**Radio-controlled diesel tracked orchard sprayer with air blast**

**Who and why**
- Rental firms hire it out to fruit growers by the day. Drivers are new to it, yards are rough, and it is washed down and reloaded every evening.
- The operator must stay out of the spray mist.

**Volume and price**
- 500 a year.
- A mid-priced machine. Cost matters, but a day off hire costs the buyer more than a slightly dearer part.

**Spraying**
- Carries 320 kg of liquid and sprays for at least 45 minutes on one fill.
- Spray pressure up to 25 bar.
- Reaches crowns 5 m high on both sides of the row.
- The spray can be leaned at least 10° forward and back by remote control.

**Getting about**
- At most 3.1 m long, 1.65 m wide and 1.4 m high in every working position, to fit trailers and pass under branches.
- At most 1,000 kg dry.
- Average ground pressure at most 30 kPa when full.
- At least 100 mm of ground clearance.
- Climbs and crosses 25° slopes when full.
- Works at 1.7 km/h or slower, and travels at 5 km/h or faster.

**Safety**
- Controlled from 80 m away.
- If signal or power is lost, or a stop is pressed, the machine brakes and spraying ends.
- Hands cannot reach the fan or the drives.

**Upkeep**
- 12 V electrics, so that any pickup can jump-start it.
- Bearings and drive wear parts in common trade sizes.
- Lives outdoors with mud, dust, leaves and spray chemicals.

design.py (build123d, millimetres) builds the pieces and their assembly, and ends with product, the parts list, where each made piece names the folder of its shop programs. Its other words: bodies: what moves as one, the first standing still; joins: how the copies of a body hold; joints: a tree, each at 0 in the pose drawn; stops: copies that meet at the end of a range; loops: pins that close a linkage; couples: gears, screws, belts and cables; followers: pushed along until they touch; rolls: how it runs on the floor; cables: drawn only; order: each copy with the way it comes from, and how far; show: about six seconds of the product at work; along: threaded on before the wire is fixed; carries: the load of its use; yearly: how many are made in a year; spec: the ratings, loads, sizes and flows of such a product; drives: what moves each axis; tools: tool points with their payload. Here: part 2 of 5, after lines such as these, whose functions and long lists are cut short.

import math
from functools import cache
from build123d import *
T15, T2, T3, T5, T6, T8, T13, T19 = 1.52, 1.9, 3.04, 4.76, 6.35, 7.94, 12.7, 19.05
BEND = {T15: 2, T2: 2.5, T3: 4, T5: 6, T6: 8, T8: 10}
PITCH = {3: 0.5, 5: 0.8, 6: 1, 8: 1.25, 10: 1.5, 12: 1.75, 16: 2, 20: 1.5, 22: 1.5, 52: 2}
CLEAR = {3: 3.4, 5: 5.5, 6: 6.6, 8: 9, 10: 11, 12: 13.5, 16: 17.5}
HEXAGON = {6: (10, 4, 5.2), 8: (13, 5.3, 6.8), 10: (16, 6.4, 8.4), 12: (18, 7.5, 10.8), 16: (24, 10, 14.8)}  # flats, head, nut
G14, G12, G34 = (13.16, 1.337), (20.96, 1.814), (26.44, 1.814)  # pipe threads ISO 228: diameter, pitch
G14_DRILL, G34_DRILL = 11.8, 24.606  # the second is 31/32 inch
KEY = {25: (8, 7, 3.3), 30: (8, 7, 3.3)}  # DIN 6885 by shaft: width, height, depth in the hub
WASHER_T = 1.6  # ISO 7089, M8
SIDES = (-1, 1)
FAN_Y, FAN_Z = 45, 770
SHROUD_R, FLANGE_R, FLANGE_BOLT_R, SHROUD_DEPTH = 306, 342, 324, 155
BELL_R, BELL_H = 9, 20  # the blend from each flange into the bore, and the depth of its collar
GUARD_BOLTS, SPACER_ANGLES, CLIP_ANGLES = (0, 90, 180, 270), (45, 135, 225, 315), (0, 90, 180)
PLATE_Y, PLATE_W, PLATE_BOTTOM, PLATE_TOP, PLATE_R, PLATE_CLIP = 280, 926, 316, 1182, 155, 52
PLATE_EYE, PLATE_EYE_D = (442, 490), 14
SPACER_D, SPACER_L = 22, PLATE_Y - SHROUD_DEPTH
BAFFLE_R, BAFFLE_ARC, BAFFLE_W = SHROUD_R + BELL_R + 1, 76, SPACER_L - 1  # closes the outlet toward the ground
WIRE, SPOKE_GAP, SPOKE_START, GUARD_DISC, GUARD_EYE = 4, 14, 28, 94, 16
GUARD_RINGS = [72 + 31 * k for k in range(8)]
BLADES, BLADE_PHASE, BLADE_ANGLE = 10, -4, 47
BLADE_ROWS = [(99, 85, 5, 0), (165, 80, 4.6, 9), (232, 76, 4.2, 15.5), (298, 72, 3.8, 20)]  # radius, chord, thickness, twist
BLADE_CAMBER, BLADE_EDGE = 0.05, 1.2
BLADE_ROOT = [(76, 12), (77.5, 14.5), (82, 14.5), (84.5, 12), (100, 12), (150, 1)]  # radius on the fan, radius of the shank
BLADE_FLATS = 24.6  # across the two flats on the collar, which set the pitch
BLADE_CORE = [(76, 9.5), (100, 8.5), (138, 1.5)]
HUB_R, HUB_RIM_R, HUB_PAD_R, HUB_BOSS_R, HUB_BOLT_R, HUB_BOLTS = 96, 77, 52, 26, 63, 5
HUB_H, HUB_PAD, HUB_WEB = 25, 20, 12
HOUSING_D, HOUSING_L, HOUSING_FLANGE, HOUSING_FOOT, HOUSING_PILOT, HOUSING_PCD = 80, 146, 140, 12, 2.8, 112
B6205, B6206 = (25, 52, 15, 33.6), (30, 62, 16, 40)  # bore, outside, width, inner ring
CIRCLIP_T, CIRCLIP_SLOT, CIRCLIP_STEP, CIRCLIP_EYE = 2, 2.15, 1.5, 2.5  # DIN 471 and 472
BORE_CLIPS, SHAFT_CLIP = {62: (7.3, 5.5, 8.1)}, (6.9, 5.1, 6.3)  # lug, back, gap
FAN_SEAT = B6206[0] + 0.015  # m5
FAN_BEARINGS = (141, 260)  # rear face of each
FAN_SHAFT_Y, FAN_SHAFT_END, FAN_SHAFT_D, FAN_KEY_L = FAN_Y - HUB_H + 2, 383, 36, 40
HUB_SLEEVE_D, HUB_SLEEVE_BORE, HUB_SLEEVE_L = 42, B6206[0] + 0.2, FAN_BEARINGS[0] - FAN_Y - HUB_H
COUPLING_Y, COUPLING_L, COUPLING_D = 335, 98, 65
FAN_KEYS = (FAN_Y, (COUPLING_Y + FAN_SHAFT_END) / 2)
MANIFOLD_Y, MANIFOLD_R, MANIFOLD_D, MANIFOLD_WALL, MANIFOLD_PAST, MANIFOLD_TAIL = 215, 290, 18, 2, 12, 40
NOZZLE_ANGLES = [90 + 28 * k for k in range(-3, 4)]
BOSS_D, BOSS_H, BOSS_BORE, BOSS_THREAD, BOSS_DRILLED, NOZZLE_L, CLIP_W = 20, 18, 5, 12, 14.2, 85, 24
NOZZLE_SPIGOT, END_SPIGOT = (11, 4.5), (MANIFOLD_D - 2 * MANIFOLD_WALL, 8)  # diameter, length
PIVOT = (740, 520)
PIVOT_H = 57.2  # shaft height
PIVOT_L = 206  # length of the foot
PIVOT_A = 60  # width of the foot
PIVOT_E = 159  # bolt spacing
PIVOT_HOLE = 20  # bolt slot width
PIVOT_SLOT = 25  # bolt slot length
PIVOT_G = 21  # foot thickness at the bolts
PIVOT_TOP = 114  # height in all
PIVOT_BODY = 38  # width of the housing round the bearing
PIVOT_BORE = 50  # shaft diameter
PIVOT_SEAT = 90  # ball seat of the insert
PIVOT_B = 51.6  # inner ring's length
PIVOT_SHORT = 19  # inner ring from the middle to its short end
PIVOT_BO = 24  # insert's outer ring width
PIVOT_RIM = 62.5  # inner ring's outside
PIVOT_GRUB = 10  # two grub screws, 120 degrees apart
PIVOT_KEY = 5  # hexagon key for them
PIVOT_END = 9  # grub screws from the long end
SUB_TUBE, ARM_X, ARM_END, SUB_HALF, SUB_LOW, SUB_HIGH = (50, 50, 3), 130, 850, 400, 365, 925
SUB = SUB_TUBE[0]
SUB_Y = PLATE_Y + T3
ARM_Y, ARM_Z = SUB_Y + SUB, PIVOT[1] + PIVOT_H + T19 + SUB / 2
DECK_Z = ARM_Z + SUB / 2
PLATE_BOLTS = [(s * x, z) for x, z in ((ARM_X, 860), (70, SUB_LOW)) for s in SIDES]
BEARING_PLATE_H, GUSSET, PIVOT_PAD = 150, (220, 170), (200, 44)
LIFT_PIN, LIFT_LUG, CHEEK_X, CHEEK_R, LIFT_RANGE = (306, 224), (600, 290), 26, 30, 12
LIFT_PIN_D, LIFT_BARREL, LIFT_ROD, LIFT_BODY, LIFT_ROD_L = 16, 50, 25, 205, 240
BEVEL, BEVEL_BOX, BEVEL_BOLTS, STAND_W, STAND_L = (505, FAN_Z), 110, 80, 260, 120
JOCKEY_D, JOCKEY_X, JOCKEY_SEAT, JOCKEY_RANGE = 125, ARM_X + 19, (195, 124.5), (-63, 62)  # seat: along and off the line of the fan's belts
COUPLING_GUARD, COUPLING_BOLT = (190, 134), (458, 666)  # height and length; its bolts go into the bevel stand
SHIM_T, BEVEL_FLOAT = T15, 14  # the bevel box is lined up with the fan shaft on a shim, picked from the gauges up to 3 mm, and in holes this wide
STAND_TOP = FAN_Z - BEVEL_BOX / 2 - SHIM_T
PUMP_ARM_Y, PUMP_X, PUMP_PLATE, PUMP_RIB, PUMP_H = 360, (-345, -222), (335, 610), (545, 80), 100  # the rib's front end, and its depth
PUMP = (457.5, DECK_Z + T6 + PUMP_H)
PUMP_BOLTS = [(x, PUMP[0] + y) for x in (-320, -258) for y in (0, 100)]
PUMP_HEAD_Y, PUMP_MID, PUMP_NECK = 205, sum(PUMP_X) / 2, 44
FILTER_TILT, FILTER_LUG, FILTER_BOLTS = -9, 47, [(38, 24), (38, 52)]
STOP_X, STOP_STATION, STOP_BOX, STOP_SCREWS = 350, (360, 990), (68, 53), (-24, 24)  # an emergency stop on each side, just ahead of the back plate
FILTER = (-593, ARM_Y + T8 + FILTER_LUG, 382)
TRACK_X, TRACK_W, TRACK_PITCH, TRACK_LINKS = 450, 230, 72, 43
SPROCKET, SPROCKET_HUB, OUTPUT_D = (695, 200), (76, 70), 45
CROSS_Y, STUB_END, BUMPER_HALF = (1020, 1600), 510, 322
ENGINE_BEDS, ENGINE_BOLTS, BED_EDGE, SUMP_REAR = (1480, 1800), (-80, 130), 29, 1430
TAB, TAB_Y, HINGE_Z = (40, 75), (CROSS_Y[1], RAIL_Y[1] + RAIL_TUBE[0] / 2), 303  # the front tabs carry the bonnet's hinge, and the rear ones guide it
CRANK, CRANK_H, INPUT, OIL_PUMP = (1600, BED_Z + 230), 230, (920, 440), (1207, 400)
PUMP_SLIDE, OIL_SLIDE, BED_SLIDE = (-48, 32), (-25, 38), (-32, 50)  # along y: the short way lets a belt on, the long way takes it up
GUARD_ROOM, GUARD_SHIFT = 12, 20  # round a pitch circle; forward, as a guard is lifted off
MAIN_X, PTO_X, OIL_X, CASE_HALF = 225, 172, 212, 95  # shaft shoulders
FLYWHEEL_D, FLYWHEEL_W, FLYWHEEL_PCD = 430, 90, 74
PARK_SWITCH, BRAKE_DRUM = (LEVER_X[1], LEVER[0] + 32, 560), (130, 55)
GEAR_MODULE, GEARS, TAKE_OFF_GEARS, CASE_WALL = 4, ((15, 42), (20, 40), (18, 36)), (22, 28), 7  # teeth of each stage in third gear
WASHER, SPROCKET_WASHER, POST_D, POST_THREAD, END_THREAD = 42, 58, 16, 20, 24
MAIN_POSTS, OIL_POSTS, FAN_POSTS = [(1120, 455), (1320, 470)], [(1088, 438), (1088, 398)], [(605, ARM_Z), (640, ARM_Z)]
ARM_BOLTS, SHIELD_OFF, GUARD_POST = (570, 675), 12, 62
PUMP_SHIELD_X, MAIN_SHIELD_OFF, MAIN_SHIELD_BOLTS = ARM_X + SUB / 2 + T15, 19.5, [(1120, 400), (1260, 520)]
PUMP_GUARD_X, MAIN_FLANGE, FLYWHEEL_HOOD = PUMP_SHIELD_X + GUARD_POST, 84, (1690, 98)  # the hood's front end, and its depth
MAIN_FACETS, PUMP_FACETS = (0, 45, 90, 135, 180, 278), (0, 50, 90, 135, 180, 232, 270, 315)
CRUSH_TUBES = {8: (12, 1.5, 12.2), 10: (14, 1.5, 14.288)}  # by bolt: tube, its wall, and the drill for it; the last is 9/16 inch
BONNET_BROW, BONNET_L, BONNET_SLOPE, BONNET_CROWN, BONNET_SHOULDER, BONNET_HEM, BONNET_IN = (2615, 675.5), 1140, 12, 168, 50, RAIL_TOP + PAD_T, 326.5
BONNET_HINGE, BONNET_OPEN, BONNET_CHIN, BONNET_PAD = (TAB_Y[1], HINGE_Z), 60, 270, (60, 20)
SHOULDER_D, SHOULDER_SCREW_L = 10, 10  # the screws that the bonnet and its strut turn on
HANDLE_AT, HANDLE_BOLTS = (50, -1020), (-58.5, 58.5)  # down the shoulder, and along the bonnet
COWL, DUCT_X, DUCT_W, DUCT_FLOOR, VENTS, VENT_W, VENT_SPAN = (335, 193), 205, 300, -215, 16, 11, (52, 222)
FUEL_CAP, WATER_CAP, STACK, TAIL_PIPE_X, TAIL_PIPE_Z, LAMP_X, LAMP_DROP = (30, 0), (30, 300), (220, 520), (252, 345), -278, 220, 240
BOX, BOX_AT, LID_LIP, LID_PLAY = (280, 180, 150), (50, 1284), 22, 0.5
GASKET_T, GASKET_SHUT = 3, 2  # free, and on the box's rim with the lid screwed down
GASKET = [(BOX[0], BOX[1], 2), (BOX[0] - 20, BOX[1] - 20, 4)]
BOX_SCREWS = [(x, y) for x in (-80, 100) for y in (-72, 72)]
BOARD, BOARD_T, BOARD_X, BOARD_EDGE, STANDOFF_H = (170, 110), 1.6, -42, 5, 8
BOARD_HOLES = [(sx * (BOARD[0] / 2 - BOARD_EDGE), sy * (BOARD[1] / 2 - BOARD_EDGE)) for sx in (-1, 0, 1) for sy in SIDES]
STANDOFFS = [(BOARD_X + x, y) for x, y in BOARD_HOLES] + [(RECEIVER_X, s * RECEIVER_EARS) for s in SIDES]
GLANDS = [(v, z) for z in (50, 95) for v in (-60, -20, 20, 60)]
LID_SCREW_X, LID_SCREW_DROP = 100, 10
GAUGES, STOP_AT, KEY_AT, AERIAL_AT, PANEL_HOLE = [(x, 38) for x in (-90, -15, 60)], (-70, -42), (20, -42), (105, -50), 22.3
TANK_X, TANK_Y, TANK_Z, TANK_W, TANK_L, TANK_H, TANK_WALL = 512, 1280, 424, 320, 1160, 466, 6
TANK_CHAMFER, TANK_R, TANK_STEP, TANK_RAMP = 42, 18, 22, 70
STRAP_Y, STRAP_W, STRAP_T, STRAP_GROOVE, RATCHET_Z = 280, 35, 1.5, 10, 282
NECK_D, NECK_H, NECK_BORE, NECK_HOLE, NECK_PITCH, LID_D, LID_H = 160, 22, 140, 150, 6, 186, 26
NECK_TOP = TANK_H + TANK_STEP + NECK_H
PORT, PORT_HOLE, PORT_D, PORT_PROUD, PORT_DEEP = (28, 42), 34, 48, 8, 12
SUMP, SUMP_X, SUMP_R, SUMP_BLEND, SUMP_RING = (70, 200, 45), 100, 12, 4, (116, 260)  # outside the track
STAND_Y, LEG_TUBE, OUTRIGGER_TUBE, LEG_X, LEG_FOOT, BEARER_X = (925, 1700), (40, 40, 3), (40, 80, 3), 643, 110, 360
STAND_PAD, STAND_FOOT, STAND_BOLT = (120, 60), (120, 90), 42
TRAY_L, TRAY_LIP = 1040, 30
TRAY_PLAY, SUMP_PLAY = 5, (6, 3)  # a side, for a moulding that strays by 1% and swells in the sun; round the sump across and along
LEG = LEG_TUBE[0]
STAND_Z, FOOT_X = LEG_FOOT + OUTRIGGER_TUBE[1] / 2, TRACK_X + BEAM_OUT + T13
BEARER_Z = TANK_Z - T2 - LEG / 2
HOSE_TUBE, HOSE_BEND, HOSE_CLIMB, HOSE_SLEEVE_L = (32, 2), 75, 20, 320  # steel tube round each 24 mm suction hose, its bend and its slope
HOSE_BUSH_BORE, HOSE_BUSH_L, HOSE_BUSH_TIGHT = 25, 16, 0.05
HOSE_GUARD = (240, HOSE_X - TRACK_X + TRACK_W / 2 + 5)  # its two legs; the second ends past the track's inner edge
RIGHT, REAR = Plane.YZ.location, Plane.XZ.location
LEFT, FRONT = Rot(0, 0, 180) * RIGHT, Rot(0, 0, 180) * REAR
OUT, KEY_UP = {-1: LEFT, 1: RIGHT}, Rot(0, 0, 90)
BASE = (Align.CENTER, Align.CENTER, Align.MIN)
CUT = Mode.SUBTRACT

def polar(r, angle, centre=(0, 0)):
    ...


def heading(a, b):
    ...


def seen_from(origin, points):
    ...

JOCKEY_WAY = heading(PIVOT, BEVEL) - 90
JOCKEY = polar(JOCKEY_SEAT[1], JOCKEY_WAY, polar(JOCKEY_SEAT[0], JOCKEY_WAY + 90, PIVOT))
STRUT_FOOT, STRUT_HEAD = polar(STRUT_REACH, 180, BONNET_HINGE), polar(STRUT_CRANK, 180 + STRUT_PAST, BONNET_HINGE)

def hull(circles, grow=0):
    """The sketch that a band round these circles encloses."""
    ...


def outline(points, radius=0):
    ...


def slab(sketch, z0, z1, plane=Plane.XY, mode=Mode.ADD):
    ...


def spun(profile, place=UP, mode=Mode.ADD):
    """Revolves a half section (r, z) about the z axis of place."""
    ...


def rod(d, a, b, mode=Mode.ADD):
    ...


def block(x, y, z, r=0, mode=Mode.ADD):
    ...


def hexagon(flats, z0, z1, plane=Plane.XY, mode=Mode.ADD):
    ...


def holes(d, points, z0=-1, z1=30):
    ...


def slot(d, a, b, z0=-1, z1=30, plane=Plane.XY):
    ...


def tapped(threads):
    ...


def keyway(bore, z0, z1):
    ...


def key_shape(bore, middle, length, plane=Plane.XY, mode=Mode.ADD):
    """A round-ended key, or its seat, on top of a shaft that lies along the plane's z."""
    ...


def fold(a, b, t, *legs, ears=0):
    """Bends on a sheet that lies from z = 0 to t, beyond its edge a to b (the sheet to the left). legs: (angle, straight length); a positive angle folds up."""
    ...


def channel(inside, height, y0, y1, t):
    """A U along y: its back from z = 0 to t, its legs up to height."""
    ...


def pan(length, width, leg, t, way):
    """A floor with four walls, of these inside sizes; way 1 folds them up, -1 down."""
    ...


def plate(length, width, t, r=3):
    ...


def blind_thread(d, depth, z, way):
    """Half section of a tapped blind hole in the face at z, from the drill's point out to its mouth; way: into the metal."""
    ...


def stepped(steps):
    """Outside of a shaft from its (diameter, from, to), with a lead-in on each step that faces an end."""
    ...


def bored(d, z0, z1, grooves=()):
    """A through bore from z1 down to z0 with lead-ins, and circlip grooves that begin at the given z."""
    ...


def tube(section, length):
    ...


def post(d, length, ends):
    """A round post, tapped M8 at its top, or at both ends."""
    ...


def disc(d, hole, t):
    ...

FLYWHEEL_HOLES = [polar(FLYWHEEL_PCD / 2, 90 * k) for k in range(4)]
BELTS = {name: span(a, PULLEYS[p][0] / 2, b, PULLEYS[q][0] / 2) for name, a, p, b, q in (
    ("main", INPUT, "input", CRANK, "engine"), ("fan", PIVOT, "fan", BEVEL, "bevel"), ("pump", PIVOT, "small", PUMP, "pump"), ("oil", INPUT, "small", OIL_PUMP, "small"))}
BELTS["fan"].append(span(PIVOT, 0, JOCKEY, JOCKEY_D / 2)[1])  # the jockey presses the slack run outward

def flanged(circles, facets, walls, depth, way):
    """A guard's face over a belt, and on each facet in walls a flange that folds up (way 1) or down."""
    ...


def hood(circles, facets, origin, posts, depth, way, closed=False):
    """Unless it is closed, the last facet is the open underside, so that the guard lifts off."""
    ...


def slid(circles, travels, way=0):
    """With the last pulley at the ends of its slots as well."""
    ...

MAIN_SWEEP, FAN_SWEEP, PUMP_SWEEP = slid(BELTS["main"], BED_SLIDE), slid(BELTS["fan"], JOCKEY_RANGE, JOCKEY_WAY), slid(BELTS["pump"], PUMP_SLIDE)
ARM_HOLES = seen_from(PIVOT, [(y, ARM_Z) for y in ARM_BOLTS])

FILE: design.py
def make_oil_belt_guard():
    return hood(slid(BELTS["oil"], OIL_SLIDE), (0, 42, 82, 120, 152, 180, 262), INPUT, OIL_POSTS, 70, -1)


def make_pump_belt_shield():
    """The inner side and the floor of the box round the pump's belt."""
    foot, r = PIVOT_H - PIVOT_G - 2, PIVOT_BORE / 2 + 3
    with BuildPart() as shield:
        flanged(PUMP_SWEEP, PUMP_FACETS, PUMP_FACETS[5:], GUARD_POST - BEND[T15] - 2, -1)
        holes(CLEAR[8], ARM_HOLES)
        slot(2 * r, (0, 0), (PIVOT_L, 0))  # the trunnion comes in from the front
        block((-PIVOT_L / 2 - 2, PIVOT_L), (foot, PIVOT_H + 2), (0, T15), mode=CUT)  # the pillow block's foot
    return shield.part


def make_pump_belt_guard():
    """The outer side and the roof of that box; it lifts off over the neck of the pump."""
    neck, r = BELTS["pump"][1], PUMP_NECK / 2 + 3
    with BuildPart() as guard:
        flanged(PUMP_SWEEP, PUMP_FACETS, PUMP_FACETS[:5], PUMP_GUARD_X - ARM_X - PIVOT_A / 2 - BEND[T15] - 2, 1)
        holes(CLEAR[8], ARM_HOLES)
        slot(2 * r, *[(neck[0] + dy, neck[1]) for dy in PUMP_SLIDE])
        block((neck[0] - r - GUARD_SHIFT, neck[0] + PUMP_SLIDE[1] + r), (-neck[1], neck[1]), (0, T15), mode=CUT)
    return guard.part


def make_guard_post():
    return post(POST_D, GUARD_POST, 2)


# ---------------------------------------------------------------- bonnet and control box

BONNET_AT = Pos(0, *BONNET_BROW) * Rot(-BONNET_SLOPE, 0, 0)
SHOULDER_L = (BONNET_IN - BEND[T15] - BONNET_CROWN) / math.cos(math.radians(BONNET_SHOULDER))


def on_bonnet(y, z):
    """From the machine's y and z to the bonnet's."""
    return polar(math.dist(BONNET_BROW, (y, z)), heading(BONNET_BROW, (y, z)) + BONNET_SLOPE)


SHOULDER_TOP = polar(BEND[T15], 90 - BONNET_SHOULDER, (BONNET_CROWN, -BEND[T15]))
DUCT_Y = on_bonnet(CRANK[0] + COWL[0] + sum(BED_SLIDE) / 2, CRANK[1] + COWL[1])[0]


def on_shoulder(side, down, y):
    """On the inner face of the bonnet's shoulder, looking out."""
    return Pos(0, y) * Rot(0, 0, 90 - 90 * side) * Pos(SHOULDER_TOP[0], 0, SHOULDER_TOP[1]) * Rot(0, BONNET_SHOULDER, 0) * Pos(down, 0)


def make_bonnet():
    """Placed from under its front edge, along its sloping top."""
    legs, across = ((-BONNET_SHOULDER, SHOULDER_L), (BONNET_SHOULDER - 90, 520)), (-BONNET_IN - 5, BONNET_IN + 5, Plane.YZ)
    with BuildPart() as bonnet:
        block((-BONNET_CROWN, BONNET_CROWN), (-BONNET_L, 0), (0, T15))
        fold((BONNET_CROWN, -BONNET_L), (BONNET_CROWN, 0), T15, *legs)
        fold((-BONNET_CROWN, 0), (-BONNET_CROWN, -BONNET_L), T15, *legs)
        slab(outline([on_bonnet(y, z) for y, z in ((0, BONNET_HEM), (3000, BONNET_HEM), (3000, -300), (0, -300))]), *across, CUT)
        rod(SHOULDER_D + 0.3, *[(x, *on_bonnet(*BONNET_HINGE)) for x in across[:2]], CUT)
        for s in SIDES:
            for y in HANDLE_BOLTS:
                rod(CLEAR[8], *[(on_shoulder(s, *HANDLE_AT) * Pos(0, y, z)).position for z in (-1, 3)], CUT)
            for k in range(VENTS):  # cooling air comes in on the left and goes out on the right
                slot(VENT_W, *[(down, (k + 0.5 - VENTS / 2) * (DUCT_W - 12) / VENTS) for down in VENT_SPAN], -1, 3, Plane(on_shoulder(s, 0, DUCT_Y)))
    return bonnet.part


def make_radiator_duct():
    """Welded under the right shoulder, so that the radiator's hot air can only leave by the vents there. Its y runs outward from the cowl."""
    def roof(x):
        return (x - DUCT_X, SHOULDER_TOP[1] - (x - SHOULDER_TOP[0]) * math.tan(math.radians(BONNET_SHOULDER)) - DUCT_FLOOR)

    long, high = BONNET_IN - DUCT_X, roof(DUCT_X)[1]
    with BuildPart() as duct:
        channel(DUCT_W, high, 0, long, T15)
        slab(outline([roof(DUCT_X + 4), roof(BONNET_IN - 3), (long, roof(BONNET_IN)[1] - 3), (long, high), (0, high), (0, roof(DUCT_X + 4)[1])]), -DUCT_W, DUCT_W, Plane.YZ, CUT)
    return duct.part


def make_hinge_leaf():
    """Doubles the bonnet's side at the hinge and at the strut's boss."""
    head = seen_from(BONNET_HINGE, [STRUT_HEAD])
    with BuildPart() as leaf:
        slab(hull([(0, 0, 22), (*head[0], 18)]), 0, T3)
        holes(SHOULDER_D + 0.3, [(0, 0)])
        holes(CLEAR[8], head)
    return leaf.part


def make_bonnet_nose():
    """Placed like the bonnet, seen from the front."""
    x, r = BONNET_IN + T15, BEND[T15] + T15
    brow = BONNET_CROWN + r * math.tan(math.radians(BONNET_SHOULDER / 2))
    chin = (BONNET_CHIN - BONNET_BROW[1]) / math.cos(math.radians(BONNET_SLOPE))
    (behind, level), swung = on_bonnet(*BONNET_HINGE), math.radians(BONNET_SLOPE + BONNET_OPEN)
    stop, inside = level + (TAB[0] / 2 + behind * math.cos(swung)) / math.sin(swung), BUMPER_HALF - T13 - 8  # open, the corner notches stand on the hinge tabs
    half = [(brow, T15), (x, T15 - (x - brow) * math.tan(math.radians(BONNET_SHOULDER))), (x, stop), (inside, stop), (inside, chin)]
    with BuildPart() as nose:
        slab(outline(half + [(-u, v) for u, v in half[::-1]], r), 0, T15)
        holes(CLEAR[16], [(s * LAMP_X, -LAMP_DROP) for s in SIDES])
        for k in range(11):  # grille
            slot(11, *[(s * 125, -70 - 26 * k) for s in SIDES])
    return nose.part


def make_control_box():
    # Its corners, and the lid's, are welded shut before coating, and its screws go in on sealant
    x, y = BOX[0] / 2, BOX[1] / 2
    with BuildPart() as box:
        pan(BOX[0] - 2 * T15, BOX[1] - 2 * T15, BOX[2] - T15, T15, 1)
        holes(CLEAR[6], BOX_SCREWS, -1, 2)
        holes(4.2, STANDOFFS, -1, 2)
        for v, z in GLANDS:
            rod(20.5, (x - 5, v, z), (x + 5, v, z), CUT)
        for s in SIDES:
            rod(6.4, (s * LID_SCREW_X, -y - 1, BOX[2] - LID_SCREW_DROP), (s * LID_SCREW_X, y + 1, BOX[2] - LID_SCREW_DROP), CUT)
    return box.part


def make_panel():
    """The control box's lid."""
    with BuildPart() as panel:
        pan(BOX[0] + 2 * LID_PLAY, BOX[1] + 2 * LID_PLAY, LID_LIP, T15, -1)
        holes(52.5, GAUGES)
        holes(PANEL_HOLE, [STOP_AT, KEY_AT])
        holes(CLEAR[10], [AERIAL_AT])
        for s in SIDES:
            rod(CLEAR[5], *[(s * LID_SCREW_X, v * BOX[1], -GASKET_SHUT - LID_SCREW_DROP) for v in SIDES], CUT)
    return panel.part


def make_gasket():
    with BuildPart() as gasket:
        with BuildSketch():
            RectangleRounded(*GASKET[0])
            RectangleRounded(*GASKET[1], mode=CUT)
        extrude(amount=GASKET_T)
    return gasket.part


def make_driver_board():
    with BuildPart() as board:
        plate(*BOARD, BOARD_T)
        holes(3.2, BOARD_HOLES)
    return board.part


# ---------------------------------------------------------------- lifting subframe

def make_low_tube():
    with BuildPart() as piece:
        add(tube(SUB_TUBE, 2 * SUB_HALF))
        for x, _ in PLATE_BOLTS[2:]:
            rod(CRUSH_TUBES[10][2], (-SUB, 0, SUB_HALF + x), (SUB, 0, SUB_HALF + x), CUT)
    return piece.part


def make_high_tube():
    return tube(SUB_TUBE, 2 * SUB_HALF)


def make_upright():
    z = PLATE_BOLTS[0][1] - SUB_LOW - SUB / 2
    with BuildPart() as piece:
        add(tube(SUB_TUBE, SUB_HIGH - SUB_LOW - SUB))
        rod(CRUSH_TUBES[10][2], (0, -SUB, z), (0, SUB, z), CUT)
    return piece.part


def make_lift_arm():
    with BuildPart() as piece:
        add(tube(SUB_TUBE, ARM_END - ARM_Y))
        for y in ARM_BOLTS:
            rod(CRUSH_TUBES[8][2], (-SUB, 0, y - ARM_Y), (SUB, 0, y - ARM_Y), CUT)
    return piece.part


def crush_sleeve(bolt, length=SUB):
    """A length of tube round a bolt. Welded into a box tube and dressed flush, it keeps the bolt from drawing the walls in."""
    d, wall, _ = CRUSH_TUBES[bolt]
    with BuildPart() as sleeve:
        Cylinder(d / 2, length, align=BASE)
        holes(d - 2 * wall, [(0, 0)], 0, length)
    return sleeve.part


def make_crush_sleeve():
    return crush_sleeve(8)


def make_plate_sleeve():
    return crush_sleeve(10)


def make_shield_sleeve():
    return crush_sleeve(8, SHIELD_OFF)


def make_long_sleeve():
    return crush_sleeve(8, MAIN_SHIELD_OFF)


def make_jockey_bracket():
    """Stands on the right lift arm; placed from the jockey pulley, which slides in it to tension the fan's belts."""
    near, far = (polar(travel, JOCKEY_WAY) for travel in JOCKEY_RANGE)
    foot = DECK_Z - JOCKEY[1] + 3
    with BuildPart() as bracket:
        slab(hull([(near[0] - 28, foot, 3), (*near, 22), (*far, 22), (far[0] + 19, foot, 3)]), 0, T8)
        slot(CLEAR[12], near, far)
    return bracket.part


def make_stop_bracket():
    """Stands on the high tube; placed from the button."""
    rear, foot, edge = SUB_Y + 6 - STOP_STATION[0], SUB_HIGH + SUB / 2 - STOP_STATION[1], STOP_BOX[0] / 2 + 4
    with BuildPart() as bracket:
        slab(outline([(rear, foot), (edge, foot), (edge, edge), (-edge, edge), (rear, foot + 30)], 4), 0, T6)
        holes(CLEAR[5], [(0, z) for z in STOP_SCREWS])
    return bracket.part


def make_coupling_guard():
    """Lies upside down on the lift arms. It drops over the left bolt by a slot, and the right bolt goes through a hole."""
    height, length = COUPLING_GUARD
    bolt_y, bolt_z = COUPLING_BOLT[0] - ARM_Y - 3, DECK_Z + height - COUPLING_BOLT[1]
    with BuildPart() as guard:
        channel(STAND_W + T6, height, 0, length, T2)
        slot(CLEAR[8], (bolt_y, bolt_z), (bolt_y, height), 0, STAND_W, Plane.YZ)
        rod(CLEAR[8], (0, bolt_y, bolt_z), (-STAND_W, bolt_y, bolt_z), CUT)
        for s in SIDES:  # room for the back plate's nuts
            block((s * (ARM_X - 12), s * STAND_W), (0, 17), (0, height), mode=CUT)
    return guard.part


def make_pump_arm():
    return tube(SUB_TUBE, -PUMP_X[0] - ARM_X - SUB / 2)


def make_gusset():
    with BuildPart() as piece:
        slab(outline([(12, 0), (0, -12), (0, -GUSSET[1]), (15, -GUSSET[1]), (GUSSET[0], -15), (GUSSET[0], 0)]), 0, T6)
    return piece.part


def make_pivot_pad():
    with BuildPart() as piece:
        plate(*PIVOT_PAD[::-1], T19, 8)
        holes(16, [(0, s * PIVOT_E / 2) for s in SIDES])
    return piece.part


HOUSING_BOLTS = [polar(HOUSING_PCD / 2, 45 + 90 * k) for k in range(4)]


def make_bearing_plate():
    with BuildPart() as piece:
        plate(2 * ARM_X - SUB, BEARING_PLATE_H, T13, 5)
        holes(B6206[1] + 4, [(0, 0)])
        holes(10, HOUSING_BOLTS)
    return piece.part


def make_cheek():
    """Welded under the low tube and up its front."""
    high, front = SUB_LOW - SUB / 2 - LIFT_PIN[1], ARM_Y - LIFT_PIN[0]
    with BuildPart() as cheek:
        slab(hull([(0, 0, CHEEK_R), (front - SUB + 9, high - 3, 3), (front + 6, high + SUB - 12, 6), (front + 22, high - 3, 12)]), 0, T8)
        block((-SUB, front), (high, high + SUB), (0, T8), mode=CUT)
        holes(LIFT_PIN_D + 0.3, [(0, 0)])
    return cheek.part


BEVEL_HOLES = [(a * BEVEL_BOLTS / 2, b * BEVEL_BOLTS / 2) for a in SIDES for b in SIDES]
STAND_THREAD = (COUPLING_BOLT[0] - BEVEL[0], STAND_TOP - COUPLING_BOLT[1])


def make_bevel_stand():
    with BuildPart() as stand:
        channel(STAND_W - T6, STAND_TOP - DECK_Z, -STAND_L / 2, STAND_L / 2, T6)
        holes(BEVEL_FLOAT, BEVEL_HOLES, -1, T6 + 1)
        rod(8, *[(s * STAND_W, *STAND_THREAD) for s in SIDES], CUT)
    return stand.part


def make_bevel_shim():
    with BuildPart() as shim:
        plate(BEVEL_BOX, BEVEL_BOX, SHIM_T, 5)
        holes(CLEAR[10], BEVEL_HOLES)
    return shim.part


def make_pump_plate():
    """Its rib is welded to the front of the pump arm, and shuts the notch in the pump belt guard."""
    x0, x1, (y0, y1) = PUMP_X[0] - PUMP_MID, PUMP_X[1] - T6 - BEND[T6] - PUMP_MID, (y - PUMP[0] for y in PUMP_PLATE)
    with BuildPart() as piece:
        block((x0, x1), (y0, y1), (0, T6))
        fold((x1, PUMP_ARM_Y + SUB / 2 - PUMP[0]), (x1, PUMP_RIB[0] - PUMP[0]), T6, (-90, PUMP_RIB[1]))
        for x, y in PUMP_BOLTS:  # the pump slides in these to tension its belt
            slot(CLEAR[8], *[(x - PUMP_MID, y - PUMP[0] + dy) for dy in PUMP_SLIDE], -1, T6 + 1)
        holes(32, [(0, PUMP_HEAD_Y + PUMP_SLIDE[0])], -1, T6 + 1)  # room for the suction hose with the belt taken up
    return piece.part


FILTER_AT = Pos(*FILTER) * Rot(0, FILTER_TILT, 0)
FILTER_SCREWS = [(FILTER_AT * Pos(u, 0, v)).position for u, v in FILTER_BOLTS]


def make_filter_bracket():
    """Placed from the left end of the low tube."""
    eyes = [(p.X + SUB_HALF, p.Z - SUB_LOW) for p in FILTER_SCREWS]
    (x, low), high = eyes[0], eyes[1][1]
    with BuildPart() as bracket:
        slab(outline([(60, -19), (60, 19), (-20, 19), (x + 30, high + 12), (x - 16, high + 12), (x - 12, low - 12), (x + 30, low - 12), (-30, -19)], 5), 0, T8)
        holes(CLEAR[6], eyes)
    return bracket.part


# ---------------------------------------------------------------- fan unit

def make_back_plate():
    """Placed from the fan's axis."""
    x, low, high = PLATE_W / 2, PLATE_BOTTOM - FAN_Z, PLATE_TOP - FAN_Z
    with BuildPart() as piece:
        with BuildSketch() as face:
            add(outline([(PLATE_CLIP - x, low), (x - PLATE_CLIP, low), (x, low + PLATE_CLIP), (x, high), (-x, high), (-x, low + PLATE_CLIP)]))
            fillet(face.vertices().group_by(Axis.Y)[-1], PLATE_R)
            fillet(face.vertices().sort_by(Axis.Y)[:4], 4)
        extrude(amount=T3, dir=(0, 0, 1))
        holes(HOUSING_D + 0.3, [(0, 0)])
        holes(CLEAR[10], HOUSING_BOLTS + [(u, z - FAN_Z) for u, z in PLATE_BOLTS])
        holes(CLEAR[8], [polar(FLANGE_BOLT_R, a) for a in SPACER_ANGLES])
        holes(PLATE_EYE_D, [(s * PLATE_EYE[0], PLATE_EYE[1] - FAN_Z) for s in SIDES])
    return piece.part


def flange(angles):
    """A bell mouth, placed from its collar's edge, which is butt-welded to the shroud and dressed flush."""
    with BuildPart() as ring:
        with BuildSketch(Plane.XZ):
            with BuildLine():
                bore = FilletPolyline((SHROUD_R, 0), (SHROUD_R, BELL_H), (FLANGE_R, BELL_H), radius=BELL_R)
                back = FilletPolyline((SHROUD_R + T2, 0), (SHROUD_R + T2, BELL_H - T2), (FLANGE_R, BELL_H - T2), radius=BELL_R - T2)
                for end in (0, 1):
                    Line(bore @ end, back @ end)
            make_face()
        revolve(axis=Axis.Z)
        holes(CLEAR[8], [polar(FLANGE_BOLT_R, a) for a in angles], 0, BELL_H)
    return ring.part


def make_mouth_flange():
    return flange(GUARD_BOLTS)


def make_outlet_flange():
    return flange(SPACER_ANGLES + CLIP_ANGLES)


def rolled(radius, t, width, arc):
    with BuildPart() as piece:
        with BuildSketch(Plane.XZ):
            with Locations((radius, 0)):
                Rectangle(t, width, align=Align.MIN)
        revolve(axis=Axis.Z, revolution_arc=arc)
    return piece.part


def make_shroud():
    return rolled(SHROUD_R, T2, SHROUD_DEPTH - 2 * BELL_H, 360)


def make_baffle():
    return rolled(BAFFLE_R, T2, BAFFLE_W, BAFFLE_ARC)


def make_spacer():
    return post(SPACER_D, SPACER_L, 2)


def make_guard_ring(k):
    with BuildPart() as ring:
        Torus(GUARD_RINGS[k], WIRE / 2)
    return ring.part


def make_guard_spoke():
    """A hairpin; its eye takes the bolt."""
    y = SPOKE_GAP / 2
    with BuildPart() as spoke:
        with BuildLine() as path:
            Line((SPOKE_START, -y), (FLANGE_BOLT_R, -y))
            ThreePointArc((FLANGE_BOLT_R, -y), (FLANGE_BOLT_R + y, 0), (FLANGE_BOLT_R, y))
            Line((FLANGE_BOLT_R, y), (SPOKE_START, y))
        with BuildSketch(Plane(origin=(SPOKE_START, -y, 0), z_dir=(1, 0, 0))):
            Circle(WIRE / 2)
        sweep(path=path.wire())
    return spoke.part


def make_guard_disc():
    return disc(GUARD_DISC, GUARD_EYE, T2)


def camber_line(chord, twist, s):
    """A point of the blade's middle line, from s = 0 at the leading edge to 1 at the trailing edge."""
    return polar(chord * BLADE_CAMBER * (4 * s * (1 - s) - 0.9), 90 - twist, polar(chord * (0.5 - s), -twist))


def aerofoil(chord, thick, twist):
    shape = [(0, 0.45), (0.06, 0.7), (0.15, 0.9), (0.3, 1), (0.5, 0.9), (0.75, 0.62), (1, BLADE_EDGE / thick)]
    faces = [[(u, v + side * thick * f / 2) for s, f in shape for u, v in [camber_line(chord, twist, s)]] for side in SIDES]
    with BuildSketch() as sketch:
        with BuildLine():
            for face in faces:
                Spline(*face)
            Line(faces[0][0], faces[1][0])
            Line(faces[0][-1], faces[1][-1])
        make_face()
    return sketch.sketch


def shank(rows, mode=Mode.ADD):
    spun([(0, rows[0][0]), *[(r, s) for s, r in rows], (0, rows[-1][0])], RIGHT, mode)


def blade_root(rows):
    """The shank with its collar and flats, as it lies in the hub."""
    with BuildPart() as root:
        shank(rows)
        block((0, SHROUD_R), (-HUB_R, HUB_R), (-BLADE_FLATS / 2, BLADE_FLATS / 2), mode=Mode.INTERSECT)
    return root.part


@cache
def solid_blade():
    with BuildPart() as blade:
        loft([Plane.YZ.offset(radius) * aerofoil(chord, thick, twist) for radius, chord, thick, twist in BLADE_ROWS])
        add(Rot(-BLADE_ANGLE, 0, 0) * blade_root(BLADE_ROOT))
    return blade.part


def make_blade():
    """Along x from the fan's axis, its leading edge toward +y."""
    with BuildPart() as blade:
        add(solid_blade())
        shank(BLADE_CORE, mode=CUT)
    return blade.part

def hub_casting(stock=0):
    """One half, its split face down, without bore and holes; stock: what is left on the boss."""
    socket = blade_root([(BLADE_ROOT[0][0] - 3, 1), *BLADE_ROOT[:-1]])
    with BuildPart() as hub:
        spun([(0, 0), (HUB_R, 0), (HUB_R - 1, HUB_H - 2), (HUB_R - 3, HUB_H), (HUB_RIM_R + 1.5, HUB_H), (HUB_RIM_R + 0.5, HUB_PAD + 1.5), (HUB_RIM_R - 1.5, HUB_PAD), (HUB_PAD_R, HUB_PAD),
              (HUB_PAD_R - 4, HUB_WEB + 1.5), (HUB_PAD_R - 7, HUB_WEB), (HUB_BOSS_R + 7, HUB_WEB), (HUB_BOSS_R + 4.5, HUB_WEB + 1.5), (HUB_BOSS_R, HUB_H), *([(HUB_BOSS_R - 0.5, HUB_H + stock)] if stock else []), (0, HUB_H + stock)])
        for k in range(BLADES):
            add(Rot(0, 0, 360 * k / BLADES) * socket, mode=CUT)
    return hub.part


HUB_HOLES = [polar(HUB_BOLT_R, 360 * k / HUB_BOLTS) for k in range(HUB_BOLTS)]


def make_hub_half():
    # The halves are bolted metal to metal round the blades' collars; the rotor is then balanced to grade 6.3
    with BuildPart() as hub:
        add(hub_casting())
        spun([(0, HUB_H), *bored(25, 0, HUB_H), (0, 0)], mode=CUT)
        keyway(25, 0, HUB_H)
        holes(CLEAR[8], HUB_HOLES)
    return hub.part


def housing_side():
    r, rim = HOUSING_D / 2, HOUSING_FLANGE / 2
    return [(r - 0.5, -HOUSING_PILOT), (r, 0.5 - HOUSING_PILOT), (r, 0), (rim, 0), (rim, HOUSING_FOOT), (r + 4.5, HOUSING_FOOT), (r + 4.5, HOUSING_FOOT + 2.5), (r + 2, HOUSING_FOOT + 6), (r - 1, HOUSING_L)]


HOUSING_GROOVES = [PLATE_Y - y - dy for y in FAN_BEARINGS for dy in (0, B6206[2] + CIRCLIP_SLOT)]


def make_bearing_housing():
    """Its z runs back from the back plate."""
    with BuildPart() as housing:
        spun(housing_side() + bored(B6206[1], -HOUSING_PILOT, HOUSING_L, HOUSING_GROOVES))
        holes(CLEAR[10], HOUSING_BOLTS, -1, HOUSING_FOOT + 1)
    return housing.part


def fan_shaft_side():
    ends = [y - FAN_SHAFT_Y for y in (FAN_SHAFT_Y, FAN_Y + HUB_H + 2, FAN_BEARINGS[0] + B6206[2], FAN_BEARINGS[1], COUPLING_Y, FAN_SHAFT_END)]
    return stepped(list(zip((25, FAN_SEAT, FAN_SHAFT_D, FAN_SEAT, 25), ends, ends[1:])))


def make_fan_shaft():
    with BuildPart() as shaft:
        spun(blind_thread(10, END_THREAD, 0, 1) + fan_shaft_side() + [(0, FAN_SHAFT_END - FAN_SHAFT_Y)])
        for y in FAN_KEYS:
            key_shape(25, y - FAN_SHAFT_Y, FAN_KEY_L, mode=CUT)
    return shaft.part


def make_hub_sleeve():
    """The shaft's end bolt clamps the hub on it, and it on the rear bearing's inner ring."""
    with BuildPart() as sleeve:
        spun(stepped([(HUB_SLEEVE_D, 0, HUB_SLEEVE_L)]) + bored(HUB_SLEEVE_BORE, 0, HUB_SLEEVE_L))
    return sleeve.part


def manifold_end(side):
    """The mouth of the right (1) or left end, with its z pointing out of the tube."""
    angle = 90 - side * (90 + MANIFOLD_PAST)
    way = angle - side * 90
    return Plane(origin=(*polar(MANIFOLD_TAIL, way, polar(MANIFOLD_R, angle)), 0), x_dir=(0, 0, 1), z_dir=(*polar(1, way), 0)).location


def radial(r, angle):
    return Rot(0, 0, angle) * Pos(r, 0, 0) * RIGHT


def make_manifold():
    a, b = polar(MANIFOLD_R, -MANIFOLD_PAST), polar(MANIFOLD_R, 180 + MANIFOLD_PAST)
    with BuildPart() as manifold:
        with BuildLine() as path:
            Line(manifold_end(1).position, a)
            ThreePointArc(a, (0, MANIFOLD_R), b)
            Line(b, manifold_end(-1).position)
        with BuildSketch(Plane(manifold_end(1))):
            Circle(MANIFOLD_D / 2)
            Circle(MANIFOLD_D / 2 - MANIFOLD_WALL, mode=CUT)
        sweep(path=path.wire())
        for angle in NOZZLE_ANGLES:
            rod(NOZZLE_SPIGOT[0], (*polar(MANIFOLD_R, angle), 0), (*polar(MANIFOLD_R + MANIFOLD_D, angle), 0), CUT)
    return manifold.part


def boss_spigot(d, reach):
    r = d / 2 - 0.05
    return [(r - 0.3, -reach), (r, 0.3 - reach), (r, 0)]


def boss(spigot):
    """Brazed into the manifold by its spigot, and tapped G1/4."""
    r, core, passage, floor = G14[0] / 2, G14_DRILL / 2, BOSS_BORE / 2, BOSS_H - BOSS_DRILLED
    with BuildPart() as piece:
        spun([(passage, -spigot[1]), *boss_spigot(*spigot), *stepped([(BOSS_D, 0, BOSS_H)]), (r, BOSS_H), (r, BOSS_H - BOSS_THREAD), (core, BOSS_H - BOSS_THREAD), (core, floor), (passage, floor - 0.6 * (core - passage))])
    return piece.part


def make_nozzle_boss():
    return boss(NOZZLE_SPIGOT)


def make_end_boss():
    return boss(END_SPIGOT)


def make_manifold_clip():
    """Its foot lies on the outlet flange, placed from the bolt."""
    heel = MANIFOLD_R - FLANGE_BOLT_R + T3 / 2 + BEND[T3]
    with BuildPart() as clip:
        block((heel, 14), (-CLIP_W / 2, CLIP_W / 2), (0, T3))
        fold((heel, CLIP_W / 2), (heel, -CLIP_W / 2), T3, (90, MANIFOLD_Y - MANIFOLD_D / 2 - SHROUD_DEPTH - T3 - BEND[T3]))
        holes(CLEAR[8], [(0, 0)])
    return clip.part


# ---------------------------------------------------------------- tanks and their stands

def tank_section(top, inset):
    x, shoulder = TANK_W / 2, TANK_H - TANK_CHAMFER
    with BuildSketch() as sketch:
        add(outline([(-x, 0), (x, 0), (x, shoulder + top - TANK_H), (x - TANK_CHAMFER, top), (TANK_CHAMFER - x, top), (-x, shoulder + top - TANK_H)], TANK_R))
        if inset:
            offset(amount=-inset)
    return sketch.sketch


def tank_body(inset=0):
    """The outside, or with the wall as inset the room in it: a shoulder at each end, a groove for each strap, a raised middle, and the sump."""
    edge, low = STRAP_W / 2 + 1, TANK_H - STRAP_GROOVE
    ramp = STRAP_Y - edge - STRAP_GROOVE
    lean, rise = inset * math.tan(math.pi / 8), inset * math.tan(math.atan2(TANK_STEP, TANK_RAMP) / 2)
    half = [(ramp - TANK_RAMP - rise, TANK_H + TANK_STEP), (ramp - lean - rise, TANK_H), (STRAP_Y - edge - lean, low), (STRAP_Y + edge + lean, low), (STRAP_Y + edge + STRAP_GROOVE + lean, TANK_H), (TANK_L / 2 - inset, TANK_H)]
    rows = [(-y, top) for y, top in half[::-1]] + half
    with BuildPart() as body:
        loft([Plane.XZ.offset(-y) * tank_section(top, inset) for y, top in rows], ruled=True)
        fillet(body.edges().group_by(Axis.Y)[0] + body.edges().group_by(Axis.Y)[-1], TANK_R - 3 - inset)
        x, y = SUMP[0] / 2 - inset, SUMP[1] / 2 - inset
        block((SUMP_X - x, SUMP_X + x), (-y, y), (inset - SUMP[2], SUMP[2]), SUMP_R - inset)
        fillet(body.faces().filter_by(Plane.XY).sort_by(Axis.Z)[1].inner_wires()[0].edges(), SUMP_BLEND + inset)
    return body.part


def make_tank():
    with BuildPart() as tank:
        add(tank_body())
        add(tank_body(TANK_WALL), mode=CUT)
        rod(NECK_HOLE, (0, 0, TANK_H), (0, 0, NECK_TOP), CUT)
        rod(PORT_HOLE, (PORT[0], -TANK_L, PORT[1]), (PORT[0], TANK_L, PORT[1]), CUT)  # the jet goes in behind; the tank is turned round for the left side
        holes(PORT_HOLE, [(SUMP_X, 0)], -SUMP[2] - 1, 0)
    return tank.part


def port_boss_side():
    return stepped([(PORT_HOLE, -PORT_DEEP, 0), (PORT_D, 0, PORT_PROUD)])


def make_port_boss():
    """Spin-welded into the tank's wall, and tapped G3/4."""
    with BuildPart() as piece:
        spun([*port_boss_side(), (G34[0] / 2, PORT_PROUD), (G34[0] / 2, -PORT_DEEP)])
    return piece.part


def make_stand_foot():
    with BuildPart() as piece:
        plate(*STAND_FOOT, T8, 6)
        holes(CLEAR[12], [(s * STAND_BOLT, 0) for s in SIDES])
    return piece.part


def make_outrigger():
    return tube(OUTRIGGER_TUBE, LEG_X - LEG / 2 - FOOT_X - T8)


def make_leg():
    return tube(LEG_TUBE, BEARER_Z - LEG / 2 - LEG_FOOT)


def make_bearer():
    return tube(LEG_TUBE, LEG_X + LEG / 2 - BEARER_X)


def sump_window(x, more=0):
    with BuildSketch(mode=Mode.PRIVATE) as window:
        with Locations((x, 0)):
            RectangleRounded(*[size + 2 * (play + more) for size, play in zip(SUMP, SUMP_PLAY)], SUMP_R + more)
    slab(window.sketch, -1, T5 + 1, mode=CUT)


def make_tank_tray():
    with BuildPart() as tray:
        channel(TANK_W + 2 * TRAY_PLAY, TRAY_LIP, -TRAY_L / 2, TRAY_L / 2, T2)
        holes(12, [(0, s * (TRAY_L / 2 - 60)) for s in SIDES], -1, T2 + 1)  # rain drains
        sump_window(SUMP_X, SUMP_BLEND)
    return tray.part


def make_sump_ring():
    """Welded under the tray. The sump stands in it, and so keeps the tank from sliding along the tray; across it, the lips do"""
    with BuildPart() as ring:
        plate(*SUMP_RING, T5, 20)
        sump_window(0)
    return ring.part


def make_hose_guard():
    """Takes the right tank's suction hose up past the leg and across the track, under the tray. Placed from the corner of its bend"""
    (d, wall), (climb, cross) = HOSE_TUBE, HOSE_GUARD
    with BuildPart() as guard:
        with BuildLine() as path:
            FilletPolyline((0, climb, 0), (0, 0, 0), (-cross, 0, 0), radius=HOSE_BEND)
        with BuildSketch(Plane.XZ.offset(-climb)):
            Circle(d / 2)
            Circle(d / 2 - wall, mode=CUT)
        sweep(path=path.wire())
    return guard.part


def make_hose_bush():
    """Pressed into each end of guard and sleeve, so that the hose never rubs on a sawn edge"""
    d, wall = HOSE_TUBE
    r, grip = HOSE_BUSH_BORE / 2, (d + HOSE_BUSH_TIGHT) / 2 - wall
    with BuildPart() as bush:
        spun([(r, -HOSE_BUSH_L), (grip - 0.6, -HOSE_BUSH_L), (grip, 2 - HOSE_BUSH_L), (grip, 0), (d / 2 - 0.5, 0), (d / 2 - 0.5, 3), (r + 1.5, 3), (r, 1)])
    return bush.part


def make_hose_sleeve():
    """Welded in the corner of leg and bearer; it keeps the left tank's suction hose off the track"""
    d, wall = HOSE_TUBE
    with BuildPart() as sleeve:
        Cylinder(d / 2, HOSE_SLEEVE_L, align=BASE)
        holes(d - 2 * wall, [(0, 0)], 0, HOSE_SLEEVE_L)
    return sleeve.part


# ---------------------------------------------------------------- standard parts

def hex_body(flats, high):
    c = 0.062 * flats
    hexagon(flats, 0, high)
    spun([(0, 0), (flats / 2, 0), (0.6 * flats, 1.3 * c), (0.6 * flats, high - 1.3 * c), (flats / 2, high), (0, high)], mode=Mode.INTERSECT)


def screw_shank(d, length):
    spun([(0, -length), (d / 2 - 0.6, -length), (d / 2, 0.6 - length), (d / 2, 0), (0, 0)])


@cache
def make_hex_bolt(d, length):
    with BuildPart() as bolt:
        hex_body(*HEXAGON[d][:2])
        screw_shank(d, length)
    return bolt.part


@cache
def make_cap_screw(d, length):
    head, socket = {5: (8.5, 4), 6: (10, 5), 10: (16, 8)}[d]
    with BuildPart() as screw:
        spun([(0, 0), (head / 2, 0), (head / 2, 0.9 * d), (head / 2 - 0.1 * d, d), (0, d)])
        hexagon(socket, 0.45 * d, d, mode=CUT)
        screw_shank(d, length)
    return screw.part


def make_pan_screw():
    with BuildPart() as screw:
        spun([(0, 0), (2.8, 0), (2.8, 1.1), (1.6, 2.4), (0, 2.4)])
        block((-1.4, 1.4), (-0.35, 0.35), (1, 3), mode=CUT)
        block((-0.35, 0.35), (-1.4, 1.4), (1, 3), mode=CUT)
        screw_shank(3, 6)
    return screw.part


@cache
def make_nut(d, kind="lock"):
    flats, _, high = HEXAGON[d]
    with BuildPart() as nut:
        hex_body(flats, d / 2 if kind == "thin" else high)
        if kind == "lock":
            spun([(0, high), (0.47 * flats, high), (0.4 * flats, high + 0.3 * d), (0, high + 0.3 * d)])
        holes(d, [(0, 0)])
    return nut.part


@cache
def make_washer(d):
    return disc(*{8: (16, 8.4, WASHER_T), 10: (20, 10.5, 2), 12: (24, 13, 2.5), 16: (30, 17, 3)}[d])


def make_clinch_nut():
    with BuildPart() as nut:
        spun([(2.5, -0.9), (3.2, -0.9), (3.2, 0), (4.35, 0), (4.35, 2), (2.5, 2)])
    return nut.part


def make_standoff():
    return disc(4.2, 3, STANDOFF_H)


def make_key():
    with BuildPart() as key:
        with BuildSketch():
            SlotOverall(FAN_KEY_L, KEY[25][0])
        extrude(amount=KEY[25][1])
        chamfer(key.faces().sort_by(Axis.Z)[0].edges() + key.faces().sort_by(Axis.Z)[-1].edges(), 0.3)
    return key.part


@cache
def make_inner_ring(size):
    bore, _, width, outside = size
    with BuildPart() as ring:
        spun([(outside / 2, 0), (outside / 2, width)] + bored(bore, 0, width))
    return ring.part


@cache
def make_outer_ring(size):
    _, outside, width, inner = size
    r, seal = outside / 2, 0.43 * outside
    with BuildPart() as ring:
        spun([(inner / 2 + 0.3, 0.4), (seal, 0.4), (seal, 0), (r - 0.5, 0), (r, 0.5), (r, width - 0.5), (r - 0.5, width), (seal, width), (seal, width - 0.4), (inner / 2 + 0.3, width - 0.4)])
    return ring.part


@cache
def make_circlip(bore):
    r, (lug, back, gap) = bore / 2 + CIRCLIP_STEP, BORE_CLIPS[bore]
    reach, aside = r - lug + CIRCLIP_EYE, gap / 2 + CIRCLIP_EYE
    turn = math.asin(aside / reach)
    with BuildPart() as ring:
        with BuildSketch() as flat:
            Circle(r + back)
            with Locations((0, -0.2 * back)):
                Circle(r - 0.8 * back, mode=CUT)
            with Locations(Rot(0, 0, math.degrees(turn)) * Pos(-gap / 4, -r)):
                Rectangle(2 * CIRCLIP_EYE + gap / 2, 2 * lug)
            mirror(about=Plane.YZ)
            Circle(r, mode=Mode.INTERSECT)
            Rectangle(gap, 2 * r, align=(Align.CENTER, Align.MAX), mode=CUT)
            fillet(flat.vertices(), 0.2 * back)
        extrude(amount=CIRCLIP_T)
        holes(CIRCLIP_EYE, [(s * aside, -reach * math.cos(turn)) for s in SIDES])
    return ring.part


def make_shaft_circlip():
    r, (lug, back, gap) = PIVOT_BORE / 2 - CIRCLIP_STEP, SHAFT_CLIP
    aside = gap / 2 + CIRCLIP_EYE
    with BuildPart() as ring:
        with BuildSketch() as flat:
            with Locations((0, 0.2 * back)):
                Circle(r + 0.8 * back)
            with Locations(*[(s * aside, -0.6 * r) for s in SIDES]):
                Rectangle(2 * CIRCLIP_EYE, r + lug, align=(Align.CENTER, Align.MAX))
            Circle(r + lug, mode=Mode.INTERSECT)
            Circle(r, mode=CUT)
            Rectangle(gap, r + 2 * lug, align=(Align.CENTER, Align.MAX), mode=CUT)
            fillet(flat.vertices(), 0.15 * back)
        extrude(amount=CIRCLIP_T)
        holes(CIRCLIP_EYE, [(s * aside, -math.sqrt((r + lug - CIRCLIP_EYE) ** 2 - aside ** 2)) for s in SIDES])
    return ring.part


def make_pivot_housing():
    hub = PIVOT_TOP - PIVOT_H
    with BuildPart() as housing:
        with BuildSketch():
            RectangleRounded(PIVOT_L, PIVOT_A, 0.3 * PIVOT_A)
        extrude(amount=PIVOT_G)
        fillet(housing.edges().group_by(Axis.Z)[-1], 2)
        with BuildSketch(Plane.XZ):
            with Locations((0, PIVOT_H)):
                Circle(hub)
            Polygon((-1.12 * hub, 0.5 * PIVOT_G), (1.12 * hub, 0.5 * PIVOT_G), (hub, PIVOT_H), (-hub, PIVOT_H), align=None)
        extrude(amount=PIVOT_BODY / 2, both=True)
        split(bisect_by=Plane.XY)  # nothing hangs below the foot
        with Locations(Pos(0, 0, PIVOT_H) * Rot(0, 40, 0)):  # the grease nipple
            Cylinder(3.5, hub + 3, align=(Align.CENTER, Align.CENTER, Align.MIN))
            Cylinder(2.2, hub + 7, align=(Align.CENTER, Align.CENTER, Align.MIN))
        with Locations((0, 0, PIVOT_H)):
            Sphere(PIVOT_SEAT / 2 + 0.2, mode=Mode.SUBTRACT)  # the insert swivels in this seat
        with Locations((0, PIVOT_BODY / 2, PIVOT_H)):
            Box(PIVOT_BO + 0.6, PIVOT_BODY, PIVOT_SEAT + 0.4, mode=Mode.SUBTRACT)  # the insert goes in here, turned on edge
        Box(1.7 * hub, PIVOT_A - 14, 0.6 * PIVOT_G, mode=Mode.SUBTRACT)  # hollow below
        with BuildSketch():
            with Locations((-PIVOT_E / 2, 0), (PIVOT_E / 2, 0)):
                SlotOverall(PIVOT_SLOT, PIVOT_HOLE)
        extrude(amount=PIVOT_G, mode=Mode.SUBTRACT)
    return housing.part


def make_pivot_outer_ring():
    with BuildPart() as ring:
        Sphere(PIVOT_SEAT / 2)
        Cylinder(PIVOT_SEAT, PIVOT_BO, mode=Mode.INTERSECT)
        Cylinder(PIVOT_RIM / 2 + 0.05, PIVOT_BO, mode=Mode.SUBTRACT)
        with Locations((0, 0, -PIVOT_BO / 2), (0, 0, PIVOT_BO / 2)):
            Cylinder(0.2 * PIVOT_RIM + 0.3 * PIVOT_SEAT, 2.4, mode=Mode.SUBTRACT)  # the seals lie a little deep
    return Location((0, 0, PIVOT_H), (90, 0, 0)) * ring.part


def make_pivot_inner_ring():
    with BuildPart() as ring:
        Cylinder(PIVOT_RIM / 2, PIVOT_B, align=(Align.CENTER, Align.CENTER, Align.MIN))
        chamfer(ring.edges().filter_by(GeomType.CIRCLE), 0.6)
        Cylinder(PIVOT_BORE / 2, 3 * PIVOT_B, mode=Mode.SUBTRACT)
        for turn in (80, -160):
            side = Pos(0, 0, PIVOT_B - PIVOT_END) * Rot(0, 0, turn) * Pos(PIVOT_RIM / 2, 0, 0) * Rot(0, 90, 0)
            with Locations(side):
                Cylinder(PIVOT_GRUB / 2, 1.6, mode=Mode.SUBTRACT)  # a grub screw, just under the surface
            with BuildSketch(Plane(side)):
                RegularPolygon(PIVOT_KEY / math.sqrt(3), 6)
            extrude(amount=-3, mode=Mode.SUBTRACT)
    return Location((0, PIVOT_SHORT, PIVOT_H), (90, 0, 0)) * ring.part


# ---------------------------------------------------------------- bought units; each is placed from its main shaft

def female(d, a, b):
    return (*d, a, b) if isinstance(d, tuple) else (d, PITCH[d], a, b)


def shaft_end(d, side, shoulder, hub, screw=10):
    """A keyed end for a hub that long, beyond a collar that ends at x = side x shoulder. Gives it its tapped hole."""
    plane = Plane(OUT[side])
    spun([(0, shoulder - 5), *stepped([(d + 9, shoulder - 5, shoulder), (d, shoulder, shoulder + hub - 1)]), (0, shoulder + hub - 1)], OUT[side])
    key_shape(d, shoulder + hub / 2, hub - 8, plane)
    tapped([end_thread(side, shoulder, hub, screw)])


def end_thread(side, shoulder, hub, screw=10):
    return female(screw, (side * (shoulder + hub - 1), 0, 0), (side * (shoulder + hub - 1 - 2.4 * screw), 0, 0))


ENGINE_THREADS = [female(16, (x, y - CRANK[0], -CRANK_H), (x, y - CRANK[0], 34 - CRANK_H)) for y in ENGINE_BEDS for x in ENGINE_BOLTS]
STARTER_STUD, PULL_IN = (32, 335, -150), (32, 335, -128)
FLYWHEEL_THREADS = [female(10, (-MAIN_X, *p), (26 - MAIN_X, *p)) for p in FLYWHEEL_HOLES]


def make_engine_block():
    with BuildPart() as engine:
        block((-110, 160), (SUMP_REAR - CRANK[0], 245), (-CRANK_H, -190), 6)  # sump and feet
        block((-105, 155), (-165, 230), (-200, 150), 28)  # crankcase
        slab(hull([(0, 0, 95), (150, 10, 75)]), 150, 190, Plane.YZ)  # gear cover
        rod(150, (-100, 0, 0), (-130, 0, 0))  # main bearing
        block((-75, 125), (200, 470), (-110, 110), 20)  # cylinder
        block((-85, 135), (468, 570), (-100, 100), 10)  # head
        block((-45, 95), (560, 630), (-65, 65), 22)  # rocker cover
        rod(90, (-128, 278, -152), (90, 278, -152))  # starter
        rod(48, (-100, 335, -140), (20, 335, -140))  # its solenoid
        for stud in (STARTER_STUD, PULL_IN):
            rod(8, (stud[0] - 15, *stud[1:]), stud)
        rod(40, (185, 150, 10), (245, 150, 10))  # fuel solenoid
        block((150, 225), (45, 110), (60, 125), 6)  # the governor's actuator
        rod(80.2, (-131, 0, 0), (-40, 0, 0), CUT)
        tapped(ENGINE_THREADS)
    return engine.part


def make_flywheel():
    r, face = FLYWHEEL_D / 2, MAIN_X
    with BuildPart() as wheel:
        spun([(0, 45), (40, 45), (40, face - FLYWHEEL_W), (r, face - FLYWHEEL_W), (r, face - 6), (r - 6, face), (r - 50, face), (r - 60, face - 25), (95, face - 25), (85, face), (25, face), (25, face + 9), (24, face + 10), (0, face + 10)], LEFT)
        tapped(FLYWHEEL_THREADS)
    return wheel.part


def make_fuel_tank():
    with BuildPart() as tank:
        block((-110, 170), (-170, 170), (150, 325), 35)
        rod(44, (*FUEL_CAP, 320), (*FUEL_CAP, 349))
        rod(70, (*FUEL_CAP, 345), (*FUEL_CAP, 367))
    return tank.part


def make_radiator():
    """Its fan draws from the left, and blows into the bonnet's duct."""
    y, z = COWL
    with BuildPart() as radiator:
        block((-70, 120), (240, 430), (110, 115))
        block((-100, 160), (235, 435), (112, 275), 8)
        rod(50, (*WATER_CAP, 273), (*WATER_CAP, 293))
        rod(144, (158, y, z), (DUCT_X - 5, y, z))
        rod(138, (165, y, z), (DUCT_X, y, z), CUT)
        for k in range(9):
            block((-104, -96), (252 + 20 * k, 258 + 20 * k), (128, 260), mode=CUT)
    return radiator.part


def make_air_cleaner():
    with BuildPart() as cleaner:
        spun([(0, 40), (55, 40), (65, 55), (65, 150), (70, 150), (70, 165), (40, 195), (0, 200)], Pos(-170, STACK[1]))
        rod(52, (-85, STACK[1], 20), (-196, STACK[1], 20))
        rod(48, (-170, STACK[1], 20), (-170, STACK[1], 45))
    return cleaner.part


def make_silencer():
    """Its tail pipe comes out under the bonnet's hem."""
    elbow, end = ((x, STACK[1], TAIL_PIPE_Z) for x in TAIL_PIPE_X)
    with BuildPart() as silencer:
        spun([(0, -190), (45, -190), (55, -175), (55, 30), (45, 45), (0, 45)], Pos(*STACK))
        rod(50, (135, STACK[1], -10), (STACK[0], STACK[1], -10))
        rod(40, (*elbow[:2], -150), elbow)
        with Locations(elbow):
            Sphere(21.5)
        rod(40, elbow, end)
        rod(36, (elbow[0] + 25, *elbow[1:]), end, CUT)
    return silencer.part


def apex(a, b, from_a, from_b):
    """The point that lies so far from a and from b, to the left of the line between them."""
    base = math.dist(a, b)
    return polar(from_a, heading(a, b) + math.degrees(math.acos((from_a ** 2 + base ** 2 - from_b ** 2) / (2 * from_a * base))), a)


OUTPUT_X, SHAFT_SEAT = TRACK_X - SPROCKET_HUB[1] / 2, CASE_HALF - 3
CENTRES, TAKE_OFF_CENTRES = [GEAR_MODULE * sum(pair) / 2 for pair in GEARS], GEAR_MODULE * sum(TAKE_OFF_GEARS) / 2
STEERING = polar(CENTRES[2], 40, SPROCKET)
LAYSHAFT, REVERSER = apex(STEERING, INPUT, CENTRES[1], CENTRES[0]), apex(INPUT, PIVOT, TAKE_OFF_CENTRES, TAKE_OFF_CENTRES)
GEARBOX_THREADS = [female(12, *[(PARK_SWITCH[0], PARK_SWITCH[1] - SPROCKET[0] - depth, PARK_SWITCH[2] - SPROCKET[1]) for depth in (0, 16)])]
